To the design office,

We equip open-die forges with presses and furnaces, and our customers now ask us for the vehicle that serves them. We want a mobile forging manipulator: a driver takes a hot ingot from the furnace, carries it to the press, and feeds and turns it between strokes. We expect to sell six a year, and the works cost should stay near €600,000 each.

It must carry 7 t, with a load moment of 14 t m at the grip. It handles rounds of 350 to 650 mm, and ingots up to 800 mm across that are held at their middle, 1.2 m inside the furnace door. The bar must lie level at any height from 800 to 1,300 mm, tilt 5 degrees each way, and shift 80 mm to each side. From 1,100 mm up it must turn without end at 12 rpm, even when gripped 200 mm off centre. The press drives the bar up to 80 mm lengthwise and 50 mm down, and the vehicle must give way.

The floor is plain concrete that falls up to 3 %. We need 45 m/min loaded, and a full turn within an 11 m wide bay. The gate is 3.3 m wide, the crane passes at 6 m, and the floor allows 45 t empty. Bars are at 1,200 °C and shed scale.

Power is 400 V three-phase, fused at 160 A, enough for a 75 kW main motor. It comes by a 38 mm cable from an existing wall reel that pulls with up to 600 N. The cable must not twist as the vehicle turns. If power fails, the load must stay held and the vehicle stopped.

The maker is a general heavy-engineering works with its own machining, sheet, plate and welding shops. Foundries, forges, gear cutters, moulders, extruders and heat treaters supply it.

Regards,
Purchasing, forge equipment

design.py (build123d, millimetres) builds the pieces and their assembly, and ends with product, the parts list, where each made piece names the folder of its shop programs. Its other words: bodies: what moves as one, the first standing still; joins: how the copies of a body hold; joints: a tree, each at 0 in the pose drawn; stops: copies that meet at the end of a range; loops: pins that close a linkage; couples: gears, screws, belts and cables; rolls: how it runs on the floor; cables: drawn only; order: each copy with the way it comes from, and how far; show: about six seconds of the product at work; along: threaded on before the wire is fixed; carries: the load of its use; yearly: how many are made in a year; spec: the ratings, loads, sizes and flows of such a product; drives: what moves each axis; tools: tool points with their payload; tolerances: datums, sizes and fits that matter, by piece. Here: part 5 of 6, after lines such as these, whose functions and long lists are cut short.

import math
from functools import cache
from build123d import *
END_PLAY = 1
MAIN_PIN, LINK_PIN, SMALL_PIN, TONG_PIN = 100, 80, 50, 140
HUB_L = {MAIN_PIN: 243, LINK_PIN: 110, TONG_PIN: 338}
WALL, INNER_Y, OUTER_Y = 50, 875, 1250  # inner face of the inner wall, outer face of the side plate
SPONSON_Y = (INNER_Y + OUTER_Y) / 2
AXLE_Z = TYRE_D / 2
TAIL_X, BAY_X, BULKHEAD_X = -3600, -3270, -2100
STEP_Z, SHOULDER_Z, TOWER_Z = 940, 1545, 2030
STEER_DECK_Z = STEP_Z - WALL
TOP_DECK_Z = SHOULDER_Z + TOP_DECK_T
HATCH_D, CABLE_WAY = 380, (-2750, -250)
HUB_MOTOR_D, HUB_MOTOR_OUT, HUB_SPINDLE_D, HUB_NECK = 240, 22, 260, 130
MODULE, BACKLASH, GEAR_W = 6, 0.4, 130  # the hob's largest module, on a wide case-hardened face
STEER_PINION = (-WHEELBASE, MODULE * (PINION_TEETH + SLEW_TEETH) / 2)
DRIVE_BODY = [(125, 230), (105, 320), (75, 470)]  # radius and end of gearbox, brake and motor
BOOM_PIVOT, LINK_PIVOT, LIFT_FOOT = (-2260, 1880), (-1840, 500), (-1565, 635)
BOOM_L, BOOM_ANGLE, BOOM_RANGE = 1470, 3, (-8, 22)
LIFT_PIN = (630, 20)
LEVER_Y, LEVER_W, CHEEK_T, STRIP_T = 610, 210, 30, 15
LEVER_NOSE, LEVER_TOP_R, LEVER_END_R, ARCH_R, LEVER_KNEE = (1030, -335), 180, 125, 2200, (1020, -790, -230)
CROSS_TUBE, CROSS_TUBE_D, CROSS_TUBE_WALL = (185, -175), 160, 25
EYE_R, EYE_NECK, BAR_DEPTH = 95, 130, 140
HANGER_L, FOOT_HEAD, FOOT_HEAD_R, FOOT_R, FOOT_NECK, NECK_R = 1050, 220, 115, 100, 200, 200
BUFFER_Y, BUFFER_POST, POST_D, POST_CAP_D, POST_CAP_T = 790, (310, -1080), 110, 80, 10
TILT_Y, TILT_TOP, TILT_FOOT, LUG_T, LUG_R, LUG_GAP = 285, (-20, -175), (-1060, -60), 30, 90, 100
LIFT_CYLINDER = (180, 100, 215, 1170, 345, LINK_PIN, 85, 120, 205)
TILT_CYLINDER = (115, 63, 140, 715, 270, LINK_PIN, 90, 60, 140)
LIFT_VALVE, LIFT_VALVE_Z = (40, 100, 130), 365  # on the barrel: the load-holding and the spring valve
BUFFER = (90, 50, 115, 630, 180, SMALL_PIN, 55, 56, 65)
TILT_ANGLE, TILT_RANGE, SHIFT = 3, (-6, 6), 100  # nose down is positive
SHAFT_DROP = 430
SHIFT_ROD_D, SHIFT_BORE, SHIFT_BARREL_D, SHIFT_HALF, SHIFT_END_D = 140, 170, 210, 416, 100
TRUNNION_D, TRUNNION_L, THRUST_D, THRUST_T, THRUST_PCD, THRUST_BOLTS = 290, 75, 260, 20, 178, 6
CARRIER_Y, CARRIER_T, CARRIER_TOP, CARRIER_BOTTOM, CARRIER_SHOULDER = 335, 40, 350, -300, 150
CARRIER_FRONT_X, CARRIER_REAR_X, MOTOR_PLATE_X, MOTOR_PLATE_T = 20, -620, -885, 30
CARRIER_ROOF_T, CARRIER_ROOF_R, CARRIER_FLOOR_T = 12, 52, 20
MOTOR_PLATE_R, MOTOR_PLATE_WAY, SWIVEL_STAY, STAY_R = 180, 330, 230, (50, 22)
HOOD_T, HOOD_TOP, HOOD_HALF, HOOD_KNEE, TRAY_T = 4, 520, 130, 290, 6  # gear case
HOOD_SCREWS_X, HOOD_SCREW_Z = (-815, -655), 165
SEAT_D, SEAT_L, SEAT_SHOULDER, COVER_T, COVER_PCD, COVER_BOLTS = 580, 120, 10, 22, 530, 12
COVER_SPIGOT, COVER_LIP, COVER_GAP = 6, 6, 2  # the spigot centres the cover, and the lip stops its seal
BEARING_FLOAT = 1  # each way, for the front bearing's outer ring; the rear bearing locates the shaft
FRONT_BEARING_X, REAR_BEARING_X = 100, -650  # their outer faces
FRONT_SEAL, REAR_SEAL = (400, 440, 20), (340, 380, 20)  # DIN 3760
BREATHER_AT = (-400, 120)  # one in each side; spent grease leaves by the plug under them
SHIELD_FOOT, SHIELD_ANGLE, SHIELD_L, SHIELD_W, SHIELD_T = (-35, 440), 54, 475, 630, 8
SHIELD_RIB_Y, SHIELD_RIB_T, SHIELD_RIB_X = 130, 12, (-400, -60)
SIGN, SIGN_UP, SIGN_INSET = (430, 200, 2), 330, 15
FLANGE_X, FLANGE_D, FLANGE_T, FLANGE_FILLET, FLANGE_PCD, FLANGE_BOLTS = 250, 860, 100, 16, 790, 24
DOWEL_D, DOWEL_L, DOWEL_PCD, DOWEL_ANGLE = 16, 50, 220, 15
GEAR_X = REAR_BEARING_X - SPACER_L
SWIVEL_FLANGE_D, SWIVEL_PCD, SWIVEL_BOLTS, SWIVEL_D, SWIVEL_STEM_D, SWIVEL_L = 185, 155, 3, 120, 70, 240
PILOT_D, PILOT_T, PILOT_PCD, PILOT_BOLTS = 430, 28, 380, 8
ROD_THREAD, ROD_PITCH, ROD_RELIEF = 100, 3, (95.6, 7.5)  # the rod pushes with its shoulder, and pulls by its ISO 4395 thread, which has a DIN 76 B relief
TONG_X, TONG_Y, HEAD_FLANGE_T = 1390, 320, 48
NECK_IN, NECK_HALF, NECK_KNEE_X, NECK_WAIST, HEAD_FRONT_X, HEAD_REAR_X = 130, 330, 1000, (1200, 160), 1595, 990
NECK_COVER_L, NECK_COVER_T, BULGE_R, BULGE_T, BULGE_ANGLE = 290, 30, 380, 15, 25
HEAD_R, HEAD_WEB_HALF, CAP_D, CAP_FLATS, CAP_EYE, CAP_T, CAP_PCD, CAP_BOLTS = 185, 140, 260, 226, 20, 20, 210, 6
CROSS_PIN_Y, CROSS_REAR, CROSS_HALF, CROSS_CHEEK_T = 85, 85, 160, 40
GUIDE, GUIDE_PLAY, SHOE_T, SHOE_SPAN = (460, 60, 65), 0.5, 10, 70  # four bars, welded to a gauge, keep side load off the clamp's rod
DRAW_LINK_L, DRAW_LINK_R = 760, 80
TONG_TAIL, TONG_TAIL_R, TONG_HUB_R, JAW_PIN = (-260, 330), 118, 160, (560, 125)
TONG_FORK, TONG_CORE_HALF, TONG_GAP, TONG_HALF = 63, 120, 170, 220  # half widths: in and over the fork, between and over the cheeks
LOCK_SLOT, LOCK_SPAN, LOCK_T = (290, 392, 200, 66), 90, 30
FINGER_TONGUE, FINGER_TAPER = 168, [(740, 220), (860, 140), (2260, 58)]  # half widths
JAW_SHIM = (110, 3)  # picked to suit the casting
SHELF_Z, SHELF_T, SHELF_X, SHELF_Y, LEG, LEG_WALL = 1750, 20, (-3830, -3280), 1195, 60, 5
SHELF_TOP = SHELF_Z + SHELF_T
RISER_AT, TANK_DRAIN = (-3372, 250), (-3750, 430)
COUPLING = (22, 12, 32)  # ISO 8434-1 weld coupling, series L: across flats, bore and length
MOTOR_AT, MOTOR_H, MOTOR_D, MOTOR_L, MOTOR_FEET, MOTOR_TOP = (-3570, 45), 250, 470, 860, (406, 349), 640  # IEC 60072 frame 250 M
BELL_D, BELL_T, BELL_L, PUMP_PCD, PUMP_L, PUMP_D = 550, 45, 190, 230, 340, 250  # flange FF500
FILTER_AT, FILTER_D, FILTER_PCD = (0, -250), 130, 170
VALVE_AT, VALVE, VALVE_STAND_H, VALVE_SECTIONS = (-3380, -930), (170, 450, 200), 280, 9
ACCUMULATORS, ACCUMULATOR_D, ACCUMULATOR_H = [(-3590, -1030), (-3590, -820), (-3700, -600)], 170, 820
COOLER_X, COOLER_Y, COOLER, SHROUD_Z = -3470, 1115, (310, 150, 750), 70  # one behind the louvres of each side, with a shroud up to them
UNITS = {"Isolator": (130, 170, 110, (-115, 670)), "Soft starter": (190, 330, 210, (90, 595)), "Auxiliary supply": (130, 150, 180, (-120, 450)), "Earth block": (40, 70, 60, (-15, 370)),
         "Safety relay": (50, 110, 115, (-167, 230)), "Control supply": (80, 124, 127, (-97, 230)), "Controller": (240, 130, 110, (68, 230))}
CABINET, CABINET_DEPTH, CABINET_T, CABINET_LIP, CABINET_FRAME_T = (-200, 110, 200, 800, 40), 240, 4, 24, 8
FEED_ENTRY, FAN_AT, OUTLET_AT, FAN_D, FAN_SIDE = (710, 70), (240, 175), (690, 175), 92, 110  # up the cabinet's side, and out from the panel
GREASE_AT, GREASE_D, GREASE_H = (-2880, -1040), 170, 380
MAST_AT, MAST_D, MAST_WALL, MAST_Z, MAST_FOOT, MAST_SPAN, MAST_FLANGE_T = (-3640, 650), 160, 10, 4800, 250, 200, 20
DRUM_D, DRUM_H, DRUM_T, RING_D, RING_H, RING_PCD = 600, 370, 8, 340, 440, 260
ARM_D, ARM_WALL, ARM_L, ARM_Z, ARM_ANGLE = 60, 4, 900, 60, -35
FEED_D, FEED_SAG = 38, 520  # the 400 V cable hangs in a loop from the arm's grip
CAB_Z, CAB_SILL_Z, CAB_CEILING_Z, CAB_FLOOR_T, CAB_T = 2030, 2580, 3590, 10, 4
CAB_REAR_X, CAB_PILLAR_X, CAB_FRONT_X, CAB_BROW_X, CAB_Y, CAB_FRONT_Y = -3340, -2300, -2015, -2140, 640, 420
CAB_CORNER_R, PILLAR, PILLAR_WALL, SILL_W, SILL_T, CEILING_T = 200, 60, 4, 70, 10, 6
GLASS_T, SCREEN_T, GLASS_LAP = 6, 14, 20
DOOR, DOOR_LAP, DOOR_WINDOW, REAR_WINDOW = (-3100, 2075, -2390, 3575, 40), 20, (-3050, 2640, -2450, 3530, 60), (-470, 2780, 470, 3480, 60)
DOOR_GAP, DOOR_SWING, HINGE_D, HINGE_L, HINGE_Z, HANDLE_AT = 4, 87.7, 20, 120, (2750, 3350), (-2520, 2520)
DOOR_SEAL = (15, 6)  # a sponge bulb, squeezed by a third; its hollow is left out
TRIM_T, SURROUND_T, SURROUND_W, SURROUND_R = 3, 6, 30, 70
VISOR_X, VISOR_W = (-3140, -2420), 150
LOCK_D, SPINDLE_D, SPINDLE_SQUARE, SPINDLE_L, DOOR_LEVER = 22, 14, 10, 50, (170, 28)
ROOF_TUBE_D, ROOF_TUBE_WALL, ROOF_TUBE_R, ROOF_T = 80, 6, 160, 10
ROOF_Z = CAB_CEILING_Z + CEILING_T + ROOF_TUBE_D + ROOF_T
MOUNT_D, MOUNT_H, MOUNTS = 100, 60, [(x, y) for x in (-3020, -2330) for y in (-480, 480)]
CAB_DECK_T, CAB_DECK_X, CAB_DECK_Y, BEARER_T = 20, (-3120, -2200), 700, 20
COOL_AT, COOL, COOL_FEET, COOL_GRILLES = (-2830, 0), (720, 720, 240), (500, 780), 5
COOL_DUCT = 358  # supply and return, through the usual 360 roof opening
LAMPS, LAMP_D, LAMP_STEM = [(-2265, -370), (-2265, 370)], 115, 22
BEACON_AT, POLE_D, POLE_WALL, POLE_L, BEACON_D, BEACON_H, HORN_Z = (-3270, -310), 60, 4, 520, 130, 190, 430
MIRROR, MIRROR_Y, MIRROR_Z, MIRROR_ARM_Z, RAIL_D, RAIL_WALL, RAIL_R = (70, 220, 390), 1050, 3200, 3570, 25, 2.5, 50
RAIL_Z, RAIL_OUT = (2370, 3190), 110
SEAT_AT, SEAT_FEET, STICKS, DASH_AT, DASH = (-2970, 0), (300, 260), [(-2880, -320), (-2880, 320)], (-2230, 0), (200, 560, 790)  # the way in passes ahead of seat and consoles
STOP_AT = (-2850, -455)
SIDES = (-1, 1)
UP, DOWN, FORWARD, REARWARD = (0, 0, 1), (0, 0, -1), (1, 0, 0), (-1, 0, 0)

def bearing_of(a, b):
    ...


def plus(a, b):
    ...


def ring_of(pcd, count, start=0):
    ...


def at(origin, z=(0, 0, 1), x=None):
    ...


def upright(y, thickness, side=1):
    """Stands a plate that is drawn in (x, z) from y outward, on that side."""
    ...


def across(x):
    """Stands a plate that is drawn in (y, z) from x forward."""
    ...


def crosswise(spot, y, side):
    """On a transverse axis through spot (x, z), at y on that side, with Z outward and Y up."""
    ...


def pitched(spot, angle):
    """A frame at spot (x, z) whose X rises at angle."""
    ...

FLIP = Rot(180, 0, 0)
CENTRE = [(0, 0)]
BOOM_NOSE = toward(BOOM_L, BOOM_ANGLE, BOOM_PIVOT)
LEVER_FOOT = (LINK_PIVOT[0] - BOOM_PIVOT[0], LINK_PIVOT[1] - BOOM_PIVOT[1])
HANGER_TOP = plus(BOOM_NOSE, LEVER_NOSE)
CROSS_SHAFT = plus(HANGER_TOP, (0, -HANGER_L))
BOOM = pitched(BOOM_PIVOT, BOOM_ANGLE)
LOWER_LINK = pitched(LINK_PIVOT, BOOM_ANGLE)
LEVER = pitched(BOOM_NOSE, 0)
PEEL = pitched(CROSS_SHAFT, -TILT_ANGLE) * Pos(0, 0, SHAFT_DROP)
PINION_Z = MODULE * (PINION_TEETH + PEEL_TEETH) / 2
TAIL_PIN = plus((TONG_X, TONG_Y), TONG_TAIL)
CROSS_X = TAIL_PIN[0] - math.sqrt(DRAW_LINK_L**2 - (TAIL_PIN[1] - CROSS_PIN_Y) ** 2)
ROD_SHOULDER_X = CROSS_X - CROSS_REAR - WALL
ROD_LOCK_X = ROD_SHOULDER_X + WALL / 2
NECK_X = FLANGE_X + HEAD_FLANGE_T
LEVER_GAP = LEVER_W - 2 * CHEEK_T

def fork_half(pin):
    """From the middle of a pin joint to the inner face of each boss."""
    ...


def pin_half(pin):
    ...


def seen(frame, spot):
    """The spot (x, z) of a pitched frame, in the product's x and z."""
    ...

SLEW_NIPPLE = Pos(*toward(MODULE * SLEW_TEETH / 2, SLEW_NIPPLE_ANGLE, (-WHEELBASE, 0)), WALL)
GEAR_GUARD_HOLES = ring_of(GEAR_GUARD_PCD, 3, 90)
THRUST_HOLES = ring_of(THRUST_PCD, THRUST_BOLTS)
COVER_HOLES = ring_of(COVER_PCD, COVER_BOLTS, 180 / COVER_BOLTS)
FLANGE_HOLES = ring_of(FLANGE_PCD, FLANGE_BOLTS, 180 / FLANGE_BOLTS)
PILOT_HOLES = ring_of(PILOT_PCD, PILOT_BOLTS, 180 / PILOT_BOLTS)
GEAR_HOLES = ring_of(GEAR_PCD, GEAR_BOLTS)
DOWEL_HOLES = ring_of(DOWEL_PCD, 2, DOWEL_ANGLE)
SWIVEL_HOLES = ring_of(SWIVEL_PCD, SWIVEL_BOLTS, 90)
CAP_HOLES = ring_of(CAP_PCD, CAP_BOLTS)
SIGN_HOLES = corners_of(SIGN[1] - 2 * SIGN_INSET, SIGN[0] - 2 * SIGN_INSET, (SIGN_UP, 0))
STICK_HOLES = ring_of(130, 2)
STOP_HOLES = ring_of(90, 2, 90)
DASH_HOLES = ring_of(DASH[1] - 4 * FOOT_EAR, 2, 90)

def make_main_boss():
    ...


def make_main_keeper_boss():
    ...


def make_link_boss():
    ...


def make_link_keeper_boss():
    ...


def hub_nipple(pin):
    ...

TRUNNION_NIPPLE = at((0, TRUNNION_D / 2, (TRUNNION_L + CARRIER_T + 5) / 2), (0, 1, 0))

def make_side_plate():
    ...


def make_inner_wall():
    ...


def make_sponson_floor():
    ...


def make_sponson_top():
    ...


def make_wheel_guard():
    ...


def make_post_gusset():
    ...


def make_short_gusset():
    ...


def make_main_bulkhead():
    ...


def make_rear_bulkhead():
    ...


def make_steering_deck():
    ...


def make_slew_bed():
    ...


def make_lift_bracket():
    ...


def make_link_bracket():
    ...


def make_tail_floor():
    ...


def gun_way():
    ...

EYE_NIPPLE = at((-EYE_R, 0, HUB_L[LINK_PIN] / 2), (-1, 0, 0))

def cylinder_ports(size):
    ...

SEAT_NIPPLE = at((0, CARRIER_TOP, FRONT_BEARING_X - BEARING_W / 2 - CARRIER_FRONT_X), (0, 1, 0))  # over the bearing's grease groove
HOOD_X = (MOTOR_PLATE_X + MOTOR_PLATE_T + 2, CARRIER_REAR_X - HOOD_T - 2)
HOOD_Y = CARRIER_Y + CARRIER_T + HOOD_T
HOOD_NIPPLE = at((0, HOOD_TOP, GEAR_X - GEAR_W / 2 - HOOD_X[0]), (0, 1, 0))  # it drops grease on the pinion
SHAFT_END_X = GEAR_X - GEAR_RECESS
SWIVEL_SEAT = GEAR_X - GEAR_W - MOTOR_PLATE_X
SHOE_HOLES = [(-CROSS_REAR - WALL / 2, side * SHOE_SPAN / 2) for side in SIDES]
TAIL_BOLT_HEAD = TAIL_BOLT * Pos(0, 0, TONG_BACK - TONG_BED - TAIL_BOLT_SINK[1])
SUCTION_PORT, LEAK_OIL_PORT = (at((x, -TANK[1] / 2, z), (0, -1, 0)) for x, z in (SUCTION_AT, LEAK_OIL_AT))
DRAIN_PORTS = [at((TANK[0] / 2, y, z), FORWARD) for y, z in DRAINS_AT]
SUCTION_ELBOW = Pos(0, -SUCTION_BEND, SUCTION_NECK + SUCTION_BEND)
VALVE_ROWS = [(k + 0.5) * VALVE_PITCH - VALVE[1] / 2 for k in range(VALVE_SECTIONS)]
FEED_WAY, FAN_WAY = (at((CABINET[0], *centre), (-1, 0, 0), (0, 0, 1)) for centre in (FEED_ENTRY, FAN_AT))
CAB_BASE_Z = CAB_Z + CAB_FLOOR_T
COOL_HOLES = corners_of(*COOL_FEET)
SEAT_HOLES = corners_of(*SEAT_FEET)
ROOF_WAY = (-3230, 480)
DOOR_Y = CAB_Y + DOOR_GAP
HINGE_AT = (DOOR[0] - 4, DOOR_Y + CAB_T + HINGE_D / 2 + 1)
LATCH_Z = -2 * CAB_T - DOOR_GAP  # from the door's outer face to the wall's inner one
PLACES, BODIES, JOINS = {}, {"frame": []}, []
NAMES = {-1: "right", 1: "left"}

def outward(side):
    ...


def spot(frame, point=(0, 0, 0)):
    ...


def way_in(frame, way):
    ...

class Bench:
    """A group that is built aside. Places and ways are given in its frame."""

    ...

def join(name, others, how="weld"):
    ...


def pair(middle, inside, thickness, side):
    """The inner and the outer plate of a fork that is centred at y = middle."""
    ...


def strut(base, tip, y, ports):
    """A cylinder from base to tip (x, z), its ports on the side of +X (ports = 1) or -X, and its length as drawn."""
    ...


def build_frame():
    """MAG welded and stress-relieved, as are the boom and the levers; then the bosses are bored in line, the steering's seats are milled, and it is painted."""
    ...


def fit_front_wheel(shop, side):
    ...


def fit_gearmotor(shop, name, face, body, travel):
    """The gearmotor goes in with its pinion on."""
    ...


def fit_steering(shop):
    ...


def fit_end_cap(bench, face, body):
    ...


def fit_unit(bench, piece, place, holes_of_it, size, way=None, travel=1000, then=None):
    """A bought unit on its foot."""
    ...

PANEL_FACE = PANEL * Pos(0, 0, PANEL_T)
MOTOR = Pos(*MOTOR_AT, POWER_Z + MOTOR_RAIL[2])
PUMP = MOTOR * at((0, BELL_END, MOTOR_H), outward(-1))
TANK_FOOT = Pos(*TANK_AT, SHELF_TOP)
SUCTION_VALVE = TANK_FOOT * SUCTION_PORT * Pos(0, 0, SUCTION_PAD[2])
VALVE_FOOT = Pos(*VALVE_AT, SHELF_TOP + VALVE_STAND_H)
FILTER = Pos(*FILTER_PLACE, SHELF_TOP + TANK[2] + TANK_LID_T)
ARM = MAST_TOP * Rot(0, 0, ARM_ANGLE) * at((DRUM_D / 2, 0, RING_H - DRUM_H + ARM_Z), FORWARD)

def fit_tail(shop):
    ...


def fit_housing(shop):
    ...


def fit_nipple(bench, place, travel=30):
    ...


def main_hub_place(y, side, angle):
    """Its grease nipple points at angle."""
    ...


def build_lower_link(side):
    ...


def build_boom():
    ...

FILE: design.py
def build_levers():
    bench = Bench("levers", "levers", LEVER)
    tube = bench.put("Cross tube", crosswise(CROSS_TUBE, LEVER_W / 2 - LEVER_Y, 1))
    hubs, nipple_angle = [], bearing_of((0, 0), tuple(gun_way().position))
    for side in SIDES:
        for place in pair(TILT_Y, LUG_GAP / 2, LUG_T, side):
            bench.put("Tilt top lug", place, outward(side), 400, weld=tube)
        box = Bench(f"{NAMES[side]} lever", "levers", LEVER)
        inner, outer = pair(LEVER_Y, LEVER_GAP / 2, CHEEK_T, side)
        cheeks = [box.put("Lever cheek", inner)]
        strips = [box.put(piece, upright(LEVER_Y - LEVER_GAP / 2, LEVER_GAP, side), outward(side), weld=cheeks[0]) for piece in ("Lever liner", "Lever back strip", "Lever arch strip", "Lever front strip")]
        cheeks.append(box.put("Lever cheek", outer, outward(side), weld=strips))
        hubs.append(box.put("Main hub", main_hub_place(LEVER_Y, side, nipple_angle), weld=cheeks))
        for centre in (LEVER_NOSE, LEVER_FOOT):
            box.bosses(crosswise(centre, LEVER_Y, side), LINK_PIN, "Link", cheeks)
        box.put("Lever post", crosswise(BUFFER_POST, LEVER_Y + LEVER_W / 2, side), weld=cheeks[1])
        bench.take(box, outward(side))
        join(tube, cheeks[0])
    for side, hub in zip(SIDES, hubs):
        bench.bushes(crosswise((0, 0), LEVER_Y, side), MAIN_PIN, "Main", hub)
        fit_nipple(bench, main_hub_place(LEVER_Y, side, nipple_angle) * hub_nipple(MAIN_PIN), LEVER_TOP_R)
    return bench


ALONG = across(0)
BACKWARD = at((0, 0, 0), REARWARD, (0, -1, 0))
SHIELD = pitched(SHIELD_FOOT, 180 - SHIELD_ANGLE) * FLIP
END_PLATES = [ALONG * Pos(0, 0, CARRIER_FRONT_X), BACKWARD * Pos(0, 0, -CARRIER_REAR_X - WALL)]

def build_carrier():
    """Once it is welded and stress-relieved, the bearing seats, the gearmotor's seat, the trunnions and the tilt lugs are bored from one datum."""
    bench, deck_x = Bench("carrier", "carrier", PEEL), CARRIER_REAR_X + WALL
    floor = bench.put("Carrier floor", Pos(deck_x, 0, CARRIER_BOTTOM - CARRIER_FLOOR_T))
    ends = [bench.put("Carrier end plate", place, weld=floor) for place in END_PLATES]
    rings = {"Front": ALONG * Pos(0, 0, FRONT_BEARING_X), "Rear": BACKWARD * Pos(0, 0, -REAR_BEARING_X)}
    seats = {end: rings[end] * Pos(0, 0, COVER_SPIGOT + play) for end, play in (("Front", BEARING_FLOAT), ("Rear", 0))}
    for (end, place), plate in zip(seats.items(), ends):
        bench.put(f"{end} bearing seat", place, weld=plate)
    roof = bench.put("Carrier roof", across(deck_x), UP, weld=ends)
    sides = [bench.put("Carrier side", upright(CARRIER_Y, CARRIER_T, side), outward(side), weld=[floor, *ends, roof]) for side in SIDES]
    plate = bench.put("Motor plate", across(MOTOR_PLATE_X), UP, 900, weld=sides)
    bench.put("Gear tray", Pos(MOTOR_PLATE_X + MOTOR_PLATE_T, 0, CARRIER_BOTTOM - CARRIER_FLOOR_T), DOWN, weld=[plate, ends[1], *sides])
    bosses = []
    for side, wall in zip(SIDES, sides):
        bench.put("Tilt foot lug", upright(TILT_Y - LUG_GAP / 2 - LUG_T, LUG_T, side), REARWARD, weld=plate)
        bosses.append(bench.put("Trunnion boss", crosswise((0, -SHAFT_DROP), CARRIER_Y, side), weld=wall))
    ribs = [bench.put("Shield rib", upright(SHIELD_RIB_Y, SHIELD_RIB_T, side), UP, weld=roof) for side in SIDES]
    bench.put("Shield", SHIELD, weld=ribs)
    bench.put("Name plate", SHIELD * Pos(0, 0, SHIELD_T))
    bench.bolts("M6x10", SHIELD * Pos(0, 0, SHIELD_T + SIGN[2]), SIGN_HOLES)
    for side, boss_of_it in zip(SIDES, bosses):
        bench.put("Trunnion bush", crosswise((0, -SHAFT_DROP), CARRIER_Y + TRUNNION_L, side), press=boss_of_it)
        fit_nipple(bench, crosswise((0, -SHAFT_DROP), CARRIER_Y, side) * TRUNNION_NIPPLE)
        bench.put("Breather", crosswise(BREATHER_AT, CARRIER_Y + CARRIER_T, side), travel=30)
    bench.put("Oil plug", Pos(BREATHER_AT[0], 0, CARRIER_BOTTOM - CARRIER_FLOOR_T) * FLIP, travel=30)
    for place in END_PLATES:
        fit_nipple(bench, place * SEAT_NIPPLE)

    covers = {}
    for end, place in seats.items():
        covers[end] = Bench(f"{end.lower()} cover", "carrier", PEEL)
        cover = covers[end].put(f"{end} bearing cover", place)
        covers[end].put(f"{end} shaft seal", place * Pos(0, 0, COVER_T - COVER_LIP - FRONT_SEAL[2]), way_in(place, DOWN), 40, press=cover)
    spindle, length = Bench("peel shaft", "peel", PEEL), FLANGE_X - SHAFT_END_X
    shaft = spindle.put("Peel shaft", ALONG)
    spindle.take(covers["Front"], REARWARD, length)
    inner, _ = spindle.unit([("Front bearing inner", rings["Front"]), ("Front bearing outer", rings["Front"], "carrier")], REARWARD, length)
    join(inner, shaft, "press")
    bench.take(spindle, FORWARD, length)
    bench.bolts("M16x50", seats["Front"] * Pos(0, 0, COVER_T), COVER_HOLES, travel=250)
    from_above = lambda back: [(-back, 0, 0), (0, 0, 1100)]  # into the gear case, and forward onto the shaft
    inner, _ = bench.unit([("Rear bearing inner", rings["Rear"], "peel"), ("Rear bearing outer", rings["Rear"])], from_above(160))
    join(inner, shaft, "press")
    bench.take(covers["Rear"], from_above(100))
    bench.bolts("M16x50", seats["Rear"] * Pos(0, 0, COVER_T), COVER_HOLES, travel=100, then=lambda place: [(0, 0, 1100)])
    bench.put("Spacer ring", across(GEAR_X), from_above(90), body="peel", press=shaft)
    back = BACKWARD * Pos(0, 0, GEAR_W - GEAR_X)
    bench.put("Peel gear", across(GEAR_X - GEAR_W), from_above(25), body="peel")
    for y, z in DOWEL_HOLES:
        bench.put("Dowel", across(SHAFT_END_X - DOWEL_L / 2) * Pos(y, z), REARWARD, 200, "peel", press=shaft)
    bench.bolts("M20x150", back, GEAR_HOLES, "peel")
    bench.unit([("Swivel rotor", back, "peel"), ("Swivel housing", back)], REARWARD)
    bench.bolts("M12x40", back * Pos(0, 0, 20), SWIVEL_HOLES, "peel")
    bench.bolts("M16x40", back * Pos(0, 0, SWIVEL_SEAT + 15), [(0, -SWIVEL_STAY)])
    bench.put("Gear guard", back * Pos(0, 0, SWIVEL_SEAT))
    bench.bolts("M8x16", back * Pos(0, 0, SWIVEL_SEAT + HOOD_T), GEAR_GUARD_HOLES)
    fit_gearmotor(bench, "peel", at((MOTOR_PLATE_X, 0, PINION_Z), REARWARD), "carrier", 400)
    hood = Bench("gear hood", "carrier", PEEL)
    hood.put("Hood front", across(HOOD_X[1]), weld=hood.put("Gear hood", across(HOOD_X[0])))
    fit_nipple(hood, across(HOOD_X[0]) * HOOD_NIPPLE)
    bench.take(hood, UP, 500)
    for side in SIDES:
        bench.bolts("M10x30", crosswise((0, HOOD_SCREW_Z), HOOD_Y, side), [(-side * x, 0) for x in HOOD_SCREWS_X])
    bench.unit([("Clamp barrel", ALONG, "peel"), ("Clamp rod", ALONG, "crosshead")], FORWARD, FLANGE_X - GEAR_X + GEAR_W)
    bench.bolts("M16x50", across(FLANGE_X + PILOT_T - 11), PILOT_HOLES, "peel")

    shift = crosswise((0, -SHAFT_DROP), 0, 1)
    bench.unit([("Shift barrel", shift, "shift barrel"), ("Shift rod", shift * Rot(0, 0, -TILT_ANGLE), "hangers")], outward(1), 1200)
    for side in SIDES:
        face = crosswise((0, -SHAFT_DROP), SHIFT_HALF, side)
        bench.put("Thrust ring", face, body="shift barrel")
        bench.bolts("M12x45", face * Pos(0, 0, THRUST_T), THRUST_HOLES, "shift barrel")
    return bench


HANGER_POST = plus(CROSS_SHAFT, (0, FOOT_HEAD))
TILT_ENDS = (plus(BOOM_NOSE, TILT_TOP), seen(PEEL, TILT_FOOT))
BUFFER_ENDS = (plus(BOOM_NOSE, BUFFER_POST), HANGER_POST)
LIFT_ENDS = (LIFT_FOOT, seen(BOOM, LIFT_PIN))


def build_hanger(side):
    bench = Bench(f"{NAMES[side]} hanger", "hangers")
    top = upright(LEVER_Y - HUB_L[LINK_PIN] / 2, HUB_L[LINK_PIN], side) * Pos(HANGER_TOP) * Rot(0, 0, -90)
    hanger = bench.put("Hanger", top)
    bench.put("Hanger post", crosswise(HANGER_POST, LEVER_Y + HUB_L[LINK_PIN] / 2, side), weld=hanger)
    bench.bushes(crosswise(HANGER_TOP, LEVER_Y, side), LINK_PIN, "Link", hanger)
    fit_nipple(bench, top * EYE_NIPPLE)
    return bench


def build_lifting_head():
    """Carrier, hangers, levers, tilt cylinders and buffers go into the frame as one."""
    bench = Bench("lifting head", "levers")
    bench.take(build_carrier(), UP)
    for side in SIDES:
        bench.take(build_hanger(side), outward(side), 200)
        fit_end_cap(bench, crosswise(CROSS_SHAFT, LEVER_Y + HUB_L[LINK_PIN] / 2, side), "hangers")
    bench.take(build_levers(), REARWARD, 2000)
    for side in SIDES:
        name = NAMES[side]
        bench.pin(crosswise(HANGER_TOP, LEVER_Y, side), LINK_PIN, "Link", "levers")
        place, length = strut(*TILT_ENDS, side * TILT_Y, 1)
        top, foot = LEVER * crosswise(TILT_TOP, -TILT_Y, -side), PEEL * crosswise(TILT_FOOT, -TILT_Y, -side)
        bench.unit([("Tilt barrel", place, f"{name} tilt barrel"), ("Tilt rod", place * Pos(0, 0, length - TILT_CYLINDER[3]), f"{name} tilt rod"), ("Tilt ball", top, "levers"), ("Tilt ball", foot, "carrier")], REARWARD)
        bench.pin(top, LINK_PIN, "Tilt", "levers", LUG_GAP / 2 + LUG_T, "Link")
        bench.pin(foot, LINK_PIN, "Tilt", "carrier", LUG_GAP / 2 + LUG_T, "Link", DOWN)
        place, length = strut(*BUFFER_ENDS, side * BUFFER_Y, -1)
        bench.unit([("Buffer barrel", place, f"{name} buffer barrel"), ("Buffer rod", place * Pos(0, 0, length - BUFFER[3]), f"{name} buffer rod")], outward(side), 100)
        for end, body in zip(BUFFER_ENDS, ("levers", "hangers")):
            face = crosswise(end, BUFFER_Y + (BUFFER[7] + END_PLAY) / 2, side)
            bench.put("Post cap", face, travel=30, body=body)
            bench.bolts("M16x40", face * Pos(0, 0, POST_CAP_T), CENTRE, body)
    return bench


def fit_linkage(shop):
    for side in SIDES:
        shop.take(build_lower_link(side), FORWARD, 2600)
        shop.pin(crosswise(LINK_PIVOT, LEVER_Y, side), LINK_PIN, "Link", "frame", way=DOWN)
        place, length = strut(*LIFT_ENDS, side * SPONSON_Y, -1)
        shop.unit([("Lift barrel", place, f"{NAMES[side]} lift barrel"), ("Lift rod", place * Pos(0, 0, length - LIFT_CYLINDER[3]), f"{NAMES[side]} lift rod")], way_in(place, UP), 1500)
        shop.pin(crosswise(LIFT_FOOT, SPONSON_Y, side), LINK_PIN, "Link", "frame")
    shop.take(build_boom(), UP)
    for side in SIDES:
        shop.pin(crosswise(BOOM_PIVOT, SPONSON_Y, side), MAIN_PIN, "Main", "frame")
        shop.pin(BOOM * crosswise(LIFT_PIN, SPONSON_Y, side), LINK_PIN, "Link", "boom")
    shop.take(build_lifting_head(), FORWARD, 2000)
    for side in SIDES:
        shop.pin(BOOM * crosswise((BOOM_L, 0), LEVER_Y, side), MAIN_PIN, "Main", "boom")
        shop.pin(LEVER * crosswise(LEVER_FOOT, LEVER_Y, side), LINK_PIN, "Link", "levers", way=DOWN)


def tong_frame(side):
    return Pos(TONG_X, side * TONG_Y, 0) * Rot(90 - 90 * side, 0, 0)


def build_tong_head():
    """Its flange is faced, and its pilot and bosses are bored, after welding and stress relief."""
    bench = Bench("tong head", "peel", PEEL)
    flange = bench.put("Head flange", across(FLANGE_X))
    necks = [bench.put("Neck plate", turn * Pos(0, 0, NECK_IN), FORWARD, weld=flange) for turn in (Location(), FLIP)]
    bench.put("Head web", across(HEAD_FRONT_X - WALL) * Pos(-HEAD_WEB_HALF, 0), weld=necks)
    for turn, neck in zip((Location(), FLIP), necks):
        for side in SIDES:
            bench.put("Guide bar", turn * Pos(NECK_X, side * (CROSS_HALF + SHOE_T + GUIDE_PLAY + GUIDE[1] / 2), NECK_IN - GUIDE[2]), [(GUIDE[0], 0, 0), outward(side * NECK_HALF)], weld=[flange, neck])
        bench.put("Neck cover", turn * at((NECK_X, NECK_HALF - NECK_COVER_T, 0), outward(1)), weld=[flange, *necks])
        cheek = bench.put("Head cheek", turn * Pos(0, 0, NECK_IN + WALL), weld=neck)
        bench.put("Neck shell", turn * Pos(0, 0, NECK_IN + WALL) * across(NECK_X), way_in(turn, UP), weld=[flange, neck, cheek])
        for side in SIDES:
            bench.put("Tong boss", turn * Pos(TONG_X, side * TONG_Y, fork_half(TONG_PIN)), weld=cheek)
    cross = Bench("crosshead", "crosshead", PEEL)
    plate = cross.put("Crosshead plate", across(ROD_SHOULDER_X))
    for turn in (Location(), FLIP):
        cross.put("Crosshead cheek", turn * Pos(CROSS_X, 0, fork_half(LINK_PIN)), FORWARD, weld=plate)
    for side in SIDES:
        cross.put("Guide shoe", upright(CROSS_HALF, SHOE_T, side) * Pos(CROSS_X, 0), outward(side))
        cross.bolts("M12x30", crosswise((CROSS_X + SHOE_HOLES[0][0], 0), CROSS_HALF + SHOE_T, side), [(0, z) for _, z in SHOE_HOLES])
        name = f"{NAMES[side]} draw link"
        link = Bench(name, name, PEEL * Pos(CROSS_X, side * CROSS_PIN_Y) * Rot(0, 0, side * bearing_of((CROSS_X, CROSS_PIN_Y), TAIL_PIN)) * Rot(90 - 90 * side, 0, 0))
        eyes = link.put("Draw link", Pos(0, 0, -HUB_L[LINK_PIN] / 2))
        for x in (0, DRAW_LINK_L):
            link.bushes(Pos(x, 0), LINK_PIN, "Draw", eyes)
        cross.take(link, FORWARD, 300)
        cross.pin(Pos(CROSS_X, side * CROSS_PIN_Y) * Rot(0, 0, 90), MAIN_PIN, "Crosshead", None, fork_half(LINK_PIN) + CROSS_CHEEK_T, "Main")
    bench.take(cross, [(NECK_X + GUIDE[0] + 5 - ROD_SHOULDER_X, 0, 0), (0, 1200, 0)])
    return bench


def fit_tong_head(shop):
    """While the head hangs clear of the peel's flange, with its crosshead slid back, the rod is turned in by its flats and tightened on its shoulder to 2000 N m."""
    shop.take(build_tong_head(), way_in(PEEL, FORWARD), 400)
    shop.bolts("M24x90", PEEL * across(NECK_X), FLANGE_HOLES, "peel", singly=True)
    for side in SIDES:
        shop.put("Rod set screw", PEEL * crosswise((ROD_LOCK_X, 0), ROD_THREAD / 2, side), travel=NECK_HALF, body="crosshead")


def fit_tong(shop, side):
    name, frame = NAMES[side], PEEL * tong_frame(side)
    bench = Bench(f"{name} tong", f"{name} tong", frame)
    upper = Rot(0, 90 - 90 * side, 0)  # the keepers lie on top
    bench.bushes(Location(), TONG_PIN, "Tong", bench.put("Tong lever", Location()))
    fit_nipple(bench, hub_nipple(TONG_PIN))
    bench.put("Jaw", Pos(JAW_PIN), outward(-1), 300, f"{name} jaw")
    for turn in (Location(), FLIP):
        bench.put("Jaw shim", Pos(JAW_PIN) * turn * Pos(0, 0, TONG_GAP - JAW_SHIM[1]), FORWARD)
    bench.pin(Pos(JAW_PIN) * upper, LINK_PIN, "Jaw", None, TONG_HALF, "Link")
    shop.take(bench, way_in(frame, (0, 1, 0)), 800)
    shop.put("Tong pin", PEEL * Pos(TONG_X, side * TONG_Y), travel=550, body="peel")
    for turn in (Location(), FLIP):
        face = PEEL * Pos(TONG_X, side * TONG_Y) * turn * Pos(0, 0, pin_half(TONG_PIN))
        shop.put("Pin cap", face, travel=40, body="peel")
        shop.bolts("M12x45", face * Pos(0, 0, CAP_T), CAP_HOLES, "peel")
    shop.pin(frame * Pos(TONG_TAIL) * Rot(0, 0, 90) * upper, MAIN_PIN, "Tail", bench.body, TONG_CORE_HALF, "Main")
    shop.put("Tong extension", frame, way_in(frame, FORWARD), 800, bench.body)
    shop.bolts("M20x120", frame * TAIL_BOLT_HEAD, CENTRE, bench.body)
    for level in SIDES:
        shop.put("Lock key", frame * Pos(0, 0, level * (FINGER_TONGUE + LOCK_T / 2) - LOCK_T / 2), way_in(frame, (0, 0, level)), 80, bench.body)
        shop.bolts("M16x60", frame * Pos(*LOCK_SLOT[:2], level * (FINGER_TONGUE + LOCK_T)) * Rot(90 - 90 * level, 0, 0), ring_of(LOCK_SPAN, 2), bench.body)


def fit_cab_mounts(shop):
    for x, y in MOUNTS:
        shop.put("Cab mount", Pos(x, y, CAB_Z - MOUNT_H))
    shop.bolts("M16x40", Pos(0, 0, CAB_Z - MOUNT_H - CAB_DECK_T) * FLIP, MOUNTS, then=lambda place: [(2000, 0, 0)])


def through_door(place):
    return [(0, 0, 80), (min(DOOR[2] - 90 - place.X, max(DOOR[0] + 90 - place.X, 1)), 0, 0), (0, math.copysign(CAB_Y + 200, place.Y) - place.Y, 0)]


def fit_cab(shop):
    bench, wall_y = Bench("cab"), CAB_Y - CAB_T
    floor = bench.put("Cab floor", Pos(0, 0, CAB_Z))
    pillars = {(end, side): bench.put("Cab pillar", Pos(x, side * (wall_y - PILLAR / 2), CAB_BASE_Z), weld=floor) for end, x in enumerate((CAB_REAR_X + CAB_T + PILLAR / 2, CAB_PILLAR_X - PILLAR / 2)) for side in SIDES}
    walls = {side: bench.put("Cab side", upright(wall_y, CAB_T, side), outward(side), weld=[floor, pillars[0, side], pillars[1, side]]) for side in SIDES}
    back = bench.put("Cab back", across(CAB_REAR_X), REARWARD, weld=[floor, *walls.values()])
    skirt = bench.put("Cab skirt", Pos(0, 0, CAB_BASE_Z), FORWARD, weld=floor)
    sill = bench.put("Cab sill", Pos(0, 0, CAB_SILL_Z), FORWARD, weld=[skirt, *[pillars[1, side] for side in SIDES]])
    ceiling = bench.put("Cab ceiling", Pos(0, 0, CAB_CEILING_Z), weld=[*pillars.values(), *walls.values(), back])
    rail = bench.put("Roof rail", Pos(0, 0, CAB_CEILING_Z + CEILING_T + ROOF_TUBE_D / 2), weld=ceiling)
    bench.put("Roof end", at((CAB_REAR_X, 0, CAB_CEILING_Z + CEILING_T), REARWARD, UP), weld=rail)
    roof = bench.put("Cab roof", Pos(0, 0, ROOF_Z - ROOF_T), weld=rail)
    pole = bench.put("Beacon pole", Pos(*BEACON_AT, ROOF_Z), weld=roof)
    arms = {}
    for side in SIDES:
        on_pillar = lambda z: at((CAB_PILLAR_X - PILLAR / 2, side * CAB_Y, z), (side, 0, 0), outward(side))
        bench.put("Door visor", Pos(sum(VISOR_X) / 2, side * CAB_Y, CAB_CEILING_Z + CEILING_T + (ROOF_TUBE_D - CAB_T) / 2) * Rot(0, 0, 90 * side), outward(side), weld=rail)
        bench.put("Hand rail", on_pillar(RAIL_Z[0]), outward(side), weld=walls[side])
        arms[side] = bench.put("Mirror arm", on_pillar(MIRROR_ARM_Z), outward(side), weld=walls[side])
        for z in HINGE_Z:
            bench.put(f"{NAMES[side].title()} hinge pin", Pos(HINGE_AT[0], side * HINGE_AT[1], z), outward(side), weld=walls[side])
    bench.put("Loom grommet", Pos(*CABLE_WAY, CAB_BASE_Z), travel=30, press=floor)
    bench.put("Loom grommet", Pos(*ROOF_WAY, CAB_CEILING_Z) * FLIP, travel=30, press=ceiling)
    for side in SIDES:
        bench.put("Door seal", upright(CAB_Y, DOOR_SEAL[1], side), outward(side), glue=walls[side])
    by_door = lambda x, side: [(0, 0, 70), (x, 0, 0), (0, side * 1200, 0)]
    fit_unit(bench, "Dash", Pos(*DASH_AT, CAB_BASE_Z), DASH_HOLES, "M10x20", by_door(-500, 1), then=through_door)
    fit_unit(bench, "Seat", Pos(*SEAT_AT, CAB_BASE_Z), SEAT_HOLES, "M10x20", by_door(250, -1), then=through_door)
    for side, stick in zip(SIDES, STICKS):
        fit_unit(bench, "Joystick console", Pos(*stick, CAB_BASE_Z), STICK_HOLES, "M10x20", by_door(60, side), then=through_door)
    fit_unit(bench, "Stop button", Pos(*STOP_AT, CAB_BASE_Z), STOP_HOLES, "M10x20", by_door(60, -1), then=lambda place: [(100, 0, 0), *through_door(place)])
    panes = [bench.put(piece, Location(), FORWARD, 400, glue=[sill, ceiling]) for piece in ("Windscreen", "Left corner pane", "Right corner pane")]
    bench.put("Screen surround", Location(), FORWARD, 400, glue=panes[0])
    bench.put("Rear glass", across(CAB_REAR_X - GLASS_T), REARWARD, glue=back)
    fit_unit(bench, "Air conditioner", Pos(*COOL_AT, ROOF_Z), COOL_HOLES, "M10x20")
    for lamp in LAMPS:
        bench.put("Work lamp", Pos(*lamp, ROOF_Z))
    bench.put("Twin horn", Pos(*BEACON_AT, ROOF_Z + HORN_Z), clamp=pole)
    bench.put("Beacon", Pos(*BEACON_AT, ROOF_Z + POLE_L), clamp=pole)
    shop.take(bench, [(0, 0, 700), (2500, 0, 0)])
    shop.bolts("M16x30", Pos(0, 0, CAB_BASE_Z), MOUNTS, singly=True, then=through_door)
    for side in SIDES:
        door = Bench(f"{NAMES[side]} door", f"{NAMES[side]} door")
        panel = door.put("Door", upright(DOOR_Y, CAB_T, side))
        for z in HINGE_Z:
            door.put(f"{NAMES[side].title()} hinge socket", Pos(HINGE_AT[0], side * HINGE_AT[1], z), outward(side), weld=panel)
        latch, lock = f"{NAMES[side]} latch", at((HANDLE_AT[0], side * (DOOR_Y + CAB_T), HANDLE_AT[1]), outward(side))
        rose, _ = door.unit([("Door lock", lock), ("Door handle", lock, latch)], outward(side), 100)
        join(rose, panel, "clamp")
        shop.take(door, [(0, 0, HINGE_L / 3 + 2), (HINGE_D, 0, 0), (0, side * 400, 0)])
        through_window = lambda place=None: [(0, -side * 60, 0), (-200, 0, 400), (0, side * 600, 0)]
        shop.put("Door latch", lock, through_window(), body=latch)
        shop.bolts("M6x16", lock * Pos(0, 0, LATCH_Z - SPINDLE_L - 4) * FLIP, CENTRE, latch, then=through_window)
        glass = shop.put("Door glass", upright(DOOR_Y + CAB_T, GLASS_T, side), outward(side), body=door.body, glue=panel)
        shop.put("Glass trim", upright(DOOR_Y + CAB_T + GLASS_T, TRIM_T, side), outward(side), body=door.body, glue=glass)
        head = Pos(CAB_PILLAR_X - PILLAR / 2, side * MIRROR_Y, MIRROR_Z + MIRROR[2] / 2)
        shop.put("Mirror", head, DOWN, 150, clamp=arms[side])
        shop.bolts("M8x16", head * at((0, RAIL_D / 2 + 16, 0), (0, 1, 0)), CENTRE)


@cache
def build():
    shop = Bench("manipulator")
    shop.take(build_frame(), UP)
    fit_cab_mounts(shop)
    for side in SIDES:
        fit_front_wheel(shop, side)
    fit_steering(shop)
    fit_tail(shop)
    fit_linkage(shop)
    fit_tong_head(shop)
    for side in SIDES:
        fit_tong(shop, side)
    fit_housing(shop)
    fit_cab(shop)
    return shop.steps


def copies(name, piece):
    """Every copy of a piece, in its place."""
    build()
    return [place * piece for place in PLACES[name]]


# ======== Cables and hoses
HOSE, DRAIN_D, HOSE_D, MAIN_HOSE_D, RETURN_D, SUCTION_D = "black rubber", 18, 28, 35, 48, 76  # bores 12, 19, 25, 38 and 63
LEAD, LEAD_D, GREASE_LINE_D, BEND = "grey plastic", 7, 6, 3.1  # bends are given in diameters
SHAFT_X, LEAD_X, DRAIN_X, LOOM_X = (-3205, -3175), -3150, -3230, -3260  # the planes in which the hoses, leads, drains and the motor's cable cross the machine
LANE_Z, DRAIN_Z, DRAIN_SIDE, SPRING_Z, HOSE_SAG = (1190, 1260, 1330), 1390, 38, 1120, 330


def run(diameter, *legs, finish=HOSE, sag=0):
    """Each leg (body, corners) is clipped to its body; the clips are left out: simplified. Between two legs the cable hangs free, with sag for slack."""
    through = []
    for body, corners in legs:
        spots = [Vector(corner) for corner in corners]
        ways = [(b - a).normalized() for a, b in zip(spots, spots[1:])]
        stations = [(spots[0], ways[0])]
        if through and sag:
            last = Vector(through[-1][1])
            through.append([through[-1][0], [round(v, 1) for v in (last + spots[0]) / 2 - Vector(0, 0, sag)], [round(v, 4) for v in (spots[0] - last).normalized()]])
        for corner, before, after in zip(spots[1:], ways, ways[1:]):
            reach = BEND * diameter * math.tan(math.radians(before.get_angle(after)) / 2)
            stations += [(corner - before * reach, before), (corner + after * reach, after)]
        through += [[body, [round(v, 1) for v in place], [round(v, 4) for v in way]] for place, way in [*stations, (spots[-1], ways[-1])]]
    return {"d": diameter, "finish": finish, "through": through}


def fixed(diameter, *corners, finish=HOSE):
    return run(diameter, ("frame", corners), finish=finish)


def trail(start, *moves):
    """Corners from start on. Each move sets one or more coordinates, such as dict(z=900)."""
    corners = [tuple(start)]
    for move in moves:
        corners.append(tuple(move.get(axis, now) for axis, now in zip("xyz", corners[-1])))
    return corners


def terminal(name, end, along=0):
    """On the upper (1) or lower (-1) row of terminals of a unit on the panel."""
    _, height, depth, (u, v) = UNITS[name]
    return Vector(spot(PANEL_FACE, (u + along, v + end * (height / 2 - 26), depth - 20)))

def wiring():
    orange, green = "#d86a1c rubber", "#5aa02c plastic"
    feed = Vector(spot(PANEL_FACE, (UNITS["Isolator"][3][0] - UNITS["Isolator"][0] / 2, *FEED_ENTRY)))
    box, fan = Vector(spot(MOTOR, (110, -100, MOTOR_TOP - 50))), Vector(spot(PANEL_FACE * FAN_WAY, (0, -35, -2 * CABINET_T)))
    link, rotor = terminal("Isolator", 1, UNITS["Isolator"][0] / 2) + Vector(-40, 0, -60), (RING_D - DRUM_D) / 2
    mains, control, supply = terminal("Isolator", -1, 58), terminal("Control supply", 1, 30), terminal("Control supply", 1, -5)
    loop = [((0, -ARM_D / 2 - 8, ARM_L), (0, -0.6, -0.8)), ((0, -FEED_SAG, ARM_L / 3), DOWN), ((0, -200, rotor - 20), (0, 1, 0)), ((0, -70, rotor - 20), (0, 1, 0))]
    cables = [
        {"d": FEED_D, "finish": HOSE, "through": [["drum", spot(ARM, place), list(way_in(ARM, way))] for place, way in loop]},
        fixed(FEED_D, *trail((*MAST_AT, MAST_Z), dict(z=feed.Z + 900), dict(x=MAST_AT[0] - 48, z=feed.Z + 500), dict(z=feed.Z), dict(x=feed.X), dict(y=feed.Y)), finish=orange),
        fixed(25, *trail(link, dict(y=terminal("Soft starter", 1, -UNITS["Soft starter"][0] / 2).Y)), finish=orange),
        fixed(FEED_D, *trail(terminal("Soft starter", -1), dict(z=1830), dict(x=LOOM_X, z=1740), dict(z=box.Z), dict(y=box.Y), dict(x=box.X)), finish=orange),
        fixed(10, *trail(mains, dict(z=mains.Z - 35), dict(y=mains.Y + 12, z=mains.Z - 70), dict(z=control.Z + 95), dict(x=control.X, y=control.Y, z=control.Z + 55), dict(z=control.Z)), finish=LEAD),
        fixed(LEAD_D, *trail(supply, dict(z=supply.Z + 70), dict(x=fan.X, y=fan.Y + 45), dict(z=fan.Z), dict(y=fan.Y)), finish=LEAD),
    ]
    for diameter, start, end, finish in (
        (10, terminal("Isolator", -1, -50), terminal("Auxiliary supply", 1, 30), LEAD),
        (10, terminal("Isolator", -1, 35), terminal("Earth block", 1, -12), green),
        (10, terminal("Soft starter", -1, -40), terminal("Earth block", 1, 12), green),
        (LEAD_D, terminal("Soft starter", -1, -80), terminal("Safety relay", 1, 20), LEAD),
        (LEAD_D, terminal("Soft starter", -1, 70), terminal("Controller", 1, 90), LEAD),
    ):
        drop = min(55, (start.Z - end.Z) / 2)
        cables.append(fixed(diameter, *trail(start, dict(z=start.Z - drop), dict(x=end.X, y=end.Y, z=max(end.Z + drop, start.Z - 2 * drop)), dict(z=end.Z)), finish=finish))
    for diameter, start, end, rise in (
        (10, terminal("Control supply", 1, -22), terminal("Safety relay", 1, -16), 50),
        (10, terminal("Control supply", 1, 12), terminal("Controller", 1, -85), 45),
        (10, terminal("Safety relay", 1, -3), terminal("Controller", 1, -60), 72),
        (LEAD_D, terminal("Safety relay", 1, 9), terminal("Controller", 1, -40), 86),
    ):
        cables.append(fixed(diameter, *trail(start, dict(z=start.Z + rise), dict(x=end.X, y=end.Y), dict(z=end.Z)), finish=LEAD))
    valve, top = spot(VALVE_FOOT, (65, VALVE[1] / 2, 40)), spot(FILTER, (0, FILTER_D / 2, 60))
    for diameter, start, z, moves in (
        (16, terminal("Controller", -1, -105), 1822, [dict(x=valve[0], y=600), dict(y=valve[1] + 53), dict(z=valve[2]), dict(y=valve[1])]),
        (LEAD_D, terminal("Controller", -1, -88), 1800, [dict(y=560), dict(z=top[2]), dict(x=top[0], y=300), dict(y=top[1])]),
        (10, terminal("Auxiliary supply", -1, -20), 1780, [dict(x=LOOM_X, y=700), dict(y=-400), dict(y=-550, z=SHELF_Z - 50), dict(x=SHELF_X[1] - 3, y=-700), dict(y=-COOLER_Y), dict(x=COOLER_X + COOLER[0] / 2)]),
        (10, terminal("Auxiliary supply", -1, 21), 1780, [dict(x=DRAIN_X), dict(z=SHELF_Z - 50), dict(y=COOLER_Y + 45), dict(x=COOLER_X + COOLER[0] / 2)]),
        (LEAD_D, terminal("Auxiliary supply", -1, 11), 1795, [dict(x=-3100, y=300), dict(x=GREASE_AT[0], z=TOP_DECK_Z + 100), dict(y=GREASE_AT[1] + GREASE_D / 2 - 10)]),
    ):
        cables.append(fixed(diameter, *trail(start, dict(z=z), *moves), finish=LEAD))
    return cables


def cab_wiring():
    (way_x, way_y), floor = CABLE_WAY, CAB_BASE_Z + 25
    dash_x, seat_x, plenum = DASH_AT[0] - (DASH[0] - 60) / 2, (SEAT_FEET[0] - 50) / 2, CAB_CEILING_Z + CEILING_T + 25
    under_cab = lambda z, x, y: [dict(z=z), dict(x=-3150, y=500), dict(x=way_x - 150, y=way_y + y), dict(x=way_x + x), dict(z=CAB_BASE_Z + 70)]
    to_roof = lambda u, v: trail((dash_x, 140 + v, floor + 20 + u), dict(x=-2600), dict(x=-2750, y=200 + v), dict(x=ROOF_WAY[0] + u), dict(y=ROOF_WAY[1] + v), dict(z=plenum))
    cables = [
        fixed(18, *trail(terminal("Auxiliary supply", -1, -4), *under_cab(1812, 0, 16), dict(x=way_x + 200, y=-130), dict(x=dash_x)), finish=LEAD),
        fixed(10, *trail(terminal("Controller", -1, -75), *under_cab(1840, 12, -4), dict(x=way_x + 200, y=-160), dict(x=dash_x)), finish=LEAD),
        fixed(LEAD_D, *trail(terminal("Safety relay", -1, 22), *under_cab(1852, 0, -18), dict(y=STOP_AT[1]), dict(x=STOP_AT[0] + 20)), finish=LEAD),
        fixed(LEAD_D, *trail((dash_x, 0, floor), dict(x=SEAT_AT[0] + seat_x)), finish=LEAD),
        fixed(12, *to_roof(0, 0), (COOL_AT[0], ROOF_WAY[1] - 80, plenum), (COOL_AT[0], COOL_DUCT / 2, plenum), finish=LEAD),
        fixed(LEAD_D, *to_roof(-11, 0), (*BEACON_AT, plenum), (*BEACON_AT, ROOF_Z + POLE_L), finish=LEAD),
        fixed(LEAD_D, *trail((BEACON_AT[0], BEACON_AT[1] + 50, ROOF_Z + POLE_L - 10), dict(z=ROOF_Z + HORN_Z + 15)), finish=LEAD),
    ]
    for side, stick, lamp in zip(SIDES, STICKS, LAMPS):
        cables.append(fixed(LEAD_D, *trail((dash_x, side * 60, floor), dict(x=-2480), dict(y=stick[1]), dict(x=stick[0] + 35)), finish=LEAD))
        cables.append(fixed(LEAD_D, *to_roof(6, side * 10), (COOL_AT[0] + COOL_DUCT, ROOF_WAY[1] - 60, plenum), (*lamp, plenum), (*lamp, ROOF_Z - LAMP_STEM), finish=LEAD))
        switch = trail((HANDLE_AT[0] - LOCK_D / 2, side * (DOOR_Y - 4), HANDLE_AT[1]), dict(x=DOOR[0] + 110))
        to_seat = trail((DOOR[0] - 60, side * (CAB_Y - 70), HANDLE_AT[1] - 150), dict(z=floor), dict(y=side * 60), dict(x=SEAT_AT[0] - seat_x))
        cables.append(run(LEAD_D, (f"{NAMES[side]} door", switch), ("frame", to_seat), finish=LEAD))
    return cables


def power_hoses():
    """Suction, pressure, the return through both coolers to the filter, load sense, leak oil, and the accumulators with their charging line."""
    leak, pump_z, cooler_y = Vector(spot(TANK_FOOT * LEAK_OIL_PORT, (0, 0, COUPLING[2]))), PUMP.position.Z, COOLER_Y - COOLER[1] / 2
    pump_x, pump_y, pump_top = MOTOR_AT[0] + PUMP_PCD * 0.55 / 2, PUMP.position.Y, pump_z + PUMP_D / 2
    inlet, spent, sense = (spot(VALVE_FOOT, (x, VALVE[1] / 2, z)) for x, z in ((5, 130), (-55, 175), (-65, 40)))
    outlet, charge = spot(FILTER, (FILTER_D / 2, 0, 60)), Vector(spot(VALVE_FOOT, (-VALVE[0] / 2, VALVE_ROWS[-1], 60)))
    hoses = [
        fixed(SUCTION_D, *trail(spot(SUCTION_VALVE * SUCTION_ELBOW), dict(z=pump_top))),
        fixed(MAIN_HOSE_D, *trail((pump_x, pump_y - 80, pump_z + 20), dict(x=inlet[0]), dict(y=-590, z=SHELF_Z - 220), dict(z=inlet[2]), dict(y=inlet[1]))),
        fixed(RETURN_D, *trail(spent, dict(y=-540), dict(z=SHELF_Z - 90), dict(y=-cooler_y))),
        fixed(RETURN_D, *trail((spent[0] + 5, -cooler_y, SHELF_Z - 215), dict(y=cooler_y))),
        fixed(RETURN_D, *trail((RISER_AT[0], cooler_y, SHELF_Z - 90), dict(y=RISER_AT[1]), dict(z=outlet[2]), dict(y=outlet[1]), dict(x=outlet[0]))),
        fixed(12, *trail((MOTOR_AT[0] + 15, pump_y - 225, pump_top), dict(z=SHELF_Z - 25), dict(x=sense[0]), dict(y=-650), dict(z=sense[2]), dict(y=sense[1]))),
        fixed(DRAIN_D, *trail((MOTOR_AT[0] - 15, pump_y - 305, pump_top), dict(z=SHELF_Z - 70), dict(x=leak.X, y=-800), dict(y=-590), dict(z=leak.Z), dict(y=leak.Y))),
        fixed(12, *trail(charge, dict(x=charge.X - 42), dict(z=NECKS[1].Z)), at_neck(NECKS[1], Vector(charge.X - 42, charge.Y, NECKS[1].Z))),
    ]
    return [*hoses, *[fixed(MAIN_HOSE_D, at_neck(a, b), at_neck(b, a)) for a, b in zip(NECKS, NECKS[1:])]]


NECKS = [Vector(*centre, SHELF_TOP + 70) for centre in ACCUMULATORS]


def at_neck(neck, origin):
    return neck + (origin - neck).normalized() * 35


def grease_lines():
    """To the steering's and the peel's teeth, the peel's bearings and the lower links; those to the other nipples are left out"""
    def feed(k, *moves):
        start = (GREASE_AT[0] + GREASE_D / 2 - 10, GREASE_AT[1], TOP_DECK_Z + 30 + 8 * k)
        return ("frame", trail(start, dict(x=CABLE_WAY[0] + 8 * k - 20), dict(y=CABLE_WAY[1]), dict(z=1375 + 7 * k), *moves))

    tip = (0, 0, 10)
    slew = Vector(spot(Pos(0, 0, STEER_DECK_Z) * SLEW_NIPPLE, tip))
    lines = [run(GREASE_LINE_D, feed(0, dict(x=slew.X, y=slew.Y - 100), dict(z=slew.Z + 200), dict(y=slew.Y, z=slew.Z + 80), dict(z=slew.Z)))]
    for k, side in enumerate(SIDES, 1):
        nipple = Vector(spot(LOWER_LINK, (-EYE_R - 10, side * LEVER_Y, 0)))
        lines.append(run(GREASE_LINE_D, feed(k, dict(x=-2200, y=side * LEVER_Y), dict(x=BULKHEAD_X + WALL + 15), dict(z=nipple.Z + 220)), (f"{NAMES[side]} link", [nipple - Vector(25, 0, 1.3), nipple])))
    for k, place in enumerate((across(HOOD_X[0]) * HOOD_NIPPLE, *[plate * SEAT_NIPPLE for plate in END_PLATES[::-1]]), 3):
        (x, _, z), y = spot(place, tip), -50 - 10 * k
        under_shield = [dict(x=CARRIER_REAR_X + 40), dict(x=SHIELD_RIB_X[0], z=z + 30)] * (x > SHIELD_RIB_X[0])
        along = trail((MOTOR_PLATE_X - DRIVE_BODY[-1][1], y - 40, PINION_Z), dict(x=MOTOR_PLATE_X - 400), dict(x=MOTOR_PLATE_X - 150, y=y, z=PINION_Z + MOTOR_PLATE_R + 10), *under_shield, dict(x=x), dict(y=0), dict(z=z))
        lines.append(run(GREASE_LINE_D, feed(k, dict(x=-2200, y=y), dict(x=BULKHEAD_X + WALL + 20)), ("carrier", [spot(PEEL, corner) for corner in along]), sag=HOSE_SAG))
    return lines


def drive_lines():
    """From each valve section two hoses, and from the controller a sensor lead, down the shaft under the rear of the cab and forward in a lane of their own. Each motor has a case drain too."""
    lines, lift_lane, hub_ports, inputs, drains = [], SPONSON_Y + 60, (-100, -12, 20, 100), iter(range(12)), iter(DRAIN_PORTS)

    def lead(lane, z):
        n = next(inputs)
        return trail(terminal("Controller", -1, 11 * n - 55), dict(z=1780 + 6 * n), dict(x=LEAD_X), *([dict(y=lane)] if lane < 900 else [dict(y=lane, z=1650)]), dict(z=z))

    def hose(section, k, lane):
        start = Vector(spot(VALVE_FOOT, (VALVE[0] / 2, VALVE_ROWS[section], 60 + 80 * k)))
        cross = [dict(z=1540 + 30 * section), dict(y=lane)] if abs(lane - start.Y) > 7 * HOSE_D else [dict(z=1900), dict(y=lane, z=1600)]
        return trail(start, dict(x=SHAFT_X[k]), *cross, dict(z=LANE_Z[k]))

    def lay(section, lane, tail, sag=0, motor=False):
        """tail(k, corners) finishes hose 0 or 1, lead 2 or drain 3, from where it runs forward in its lane."""
        lines.extend(run(HOSE_D, *tail(k, hose(section, k, lane)), sag=sag) for k in (0, 1))
        lines.append(run(LEAD_D, *tail(2, lead(lane, LANE_Z[2])), finish=LEAD, sag=sag))
        if motor:
            start, y = Vector(spot(TANK_FOOT * next(drains), (0, 0, COUPLING[2]))), lane - math.copysign(DRAIN_SIDE, lane)
            cross = [dict(z=1505 + abs(start.Y) / 5), dict(y=y)] if abs(y - start.Y) > 10 * DRAIN_D else [dict(z=1750), dict(y=y, z=1550)]
            lines.append(run(DRAIN_D, *tail(3, trail(start, dict(x=DRAIN_X), *cross, dict(z=DRAIN_Z))), sag=sag))

    def onward(head, *moves):
        return ("frame", [*head, *trail(head[-1], *moves)[1:]])

    def to_port(body, place, port, reach=40):
        return (body, [spot(place, (port[0] + reach, *port[1:])), spot(place, port)])

    def ports_of(size):
        first, last = cylinder_ports(size)
        return [first, last, (size[2] / 2, 0, (first[2] + last[2]) / 2)]

    def window_end(head):
        return onward(head, dict(x=BULKHEAD_X + WALL + 20))

    def to_carrier(body, end, way):
        return lambda k, head: [window_end(head), (body, [Vector(end[k]) - Vector(way) * 40, end[k]])]

    def to_hub(side):
        return lambda k, head: [onward(head, dict(x=-1960), dict(x=-1700, y=side * (INNER_Y - 15)), dict(x=-1100, z=AXLE_Z + hub_ports[k]), dict(x=-math.sqrt(HUB_MOTOR_D**2 / 4 - hub_ports[k] ** 2)))]

    lay(1, -780, to_hub(-1), motor=True)
    lay(3, -140, lambda k, head: [onward(head, dict(x=BULKHEAD_X + 130 + 30 * k), dict(y=(-SHIFT, SHIFT, 0)[k], z=330), dict(x=-1200)),
                                  to_port("shift barrel", pitched(CROSS_SHAFT, 180), (SHIFT_BARREL_D / 2, (-SHIFT, SHIFT, 0)[k], 0))])
    lay(4, -20, to_carrier("carrier", [spot(PEEL, (GEAR_X - GEAR_W - SWIVEL_L - 50, y, z)) for y, z in ((-18, -10), (18, -10), (0, 22))], way_in(PEEL, FORWARD)), HOSE_SAG)
    lay(5, 100, to_carrier("carrier", [spot(PEEL, (MOTOR_PLATE_X - DRIVE_BODY[-1][1], y, PINION_Z + z)) for y, z in ((-30, -20), (30, -20), (25, 40), (-25, 40))], way_in(PEEL, FORWARD)), HOSE_SAG, True)
    lay(6, STEER_PINION[1], lambda k, head: [onward(head, dict(x=-3050), dict(x=-2880, y=STEER_PINION[1], z=STEP_Z + DRIVE_BODY[1][1] + 25 + 35 * k), dict(x=STEER_PINION[0] - DRIVE_BODY[-1][0]))], motor=True)
    lay(7, 780, to_hub(1), motor=True)
    for side, neck in zip(SIDES, NECKS):
        lift, tilt, barrel, lane = strut(*LIFT_ENDS, side * SPONSON_Y, -1)[0], strut(*TILT_ENDS, side * TILT_Y, 1)[0], f"{NAMES[side]} lift barrel", side * 1030
        for k in (0, 1):  # the two cylinders share one pair of hoses as far as a tee, which is left out
            beyond = [dict(x=-2800), dict(x=-2600, z=1045 + 35 * k), dict(x=-2380 - 40 * k), dict(y=lift_lane), dict(x=-2250)] if side > 0 else [dict(x=-2350)]
            lines.append(run(HOSE_D, onward(hose(0, k, -lift_lane), *beyond), to_port(barrel, lift, ports_of(LIFT_CYLINDER)[k])))
        lines.append(run(LEAD_D, onward(lead(side * lift_lane, LANE_Z[2]), dict(x=-2350)), to_port(barrel, lift, ports_of(LIFT_CYLINDER)[2]), finish=LEAD))
        lay(2, side * TILT_Y, lambda k, head: [window_end(head), to_port(f"{NAMES[side]} tilt barrel", tilt, ports_of(TILT_CYLINDER)[(1, 0, 2)[k]])], HOSE_SAG)
        valve_x, cross = cylinder_ports(LIFT_CYLINDER)[0][0], [dict(z=SPRING_Z + 225), dict(y=lane)] * (lane != neck.Y)
        spring = trail(at_neck(neck, neck + Vector(FORWARD)), dict(x=LOOM_X + 8), *cross, dict(z=SPRING_Z), dict(x=-2350))
        lines.append(run(MAIN_HOSE_D, ("frame", spring), to_port(barrel, lift, (valve_x, 0, LIFT_VALVE_Z - 25))))
        lines.append(run(LEAD_D, onward(lead(lane, LANE_Z[2]), dict(x=-2350)), to_port(barrel, lift, (valve_x, 0, LIFT_VALVE_Z + 40)), finish=LEAD))
    return lines


if __name__ == "__main__":
    assembly = Compound(children=[
        *copies("Sponson floor", make_sponson_floor()),  # Sponson floor
        *copies("Lift bracket", make_lift_bracket()),  # Lift bracket
        *copies("Link boss", make_link_boss()),  # Link boss
        *copies("Link keeper boss", make_link_keeper_boss()),  # Link keeper boss
        *copies("Inner wall", make_inner_wall()),  # Inner wall
        *copies("Wheel guard", make_wheel_guard()),  # Wheel guard
        *copies("Sponson top", make_sponson_top()),  # Sponson top
        *copies("Side plate", make_side_plate()),  # Side plate
        *copies("Post gusset", make_post_gusset()),  # Post gusset
        *copies("Short gusset", make_short_gusset()),  # Short gusset
        *copies("Main boss", make_main_boss()),  # Main boss
        *copies("Main keeper boss", make_main_keeper_boss()),  # Main keeper boss
        *copies("Main bulkhead", make_main_bulkhead()),  # Main bulkhead
        *copies("Rear bulkhead", make_rear_bulkhead()),  # Rear bulkhead
        *copies("Steering deck", make_steering_deck()),  # Steering deck
        *copies("Slew bed", make_slew_bed()),  # Slew bed
        *copies("Tail floor", make_tail_floor()),  # Tail floor
        *copies("Link bracket", make_link_bracket()),  # Link bracket
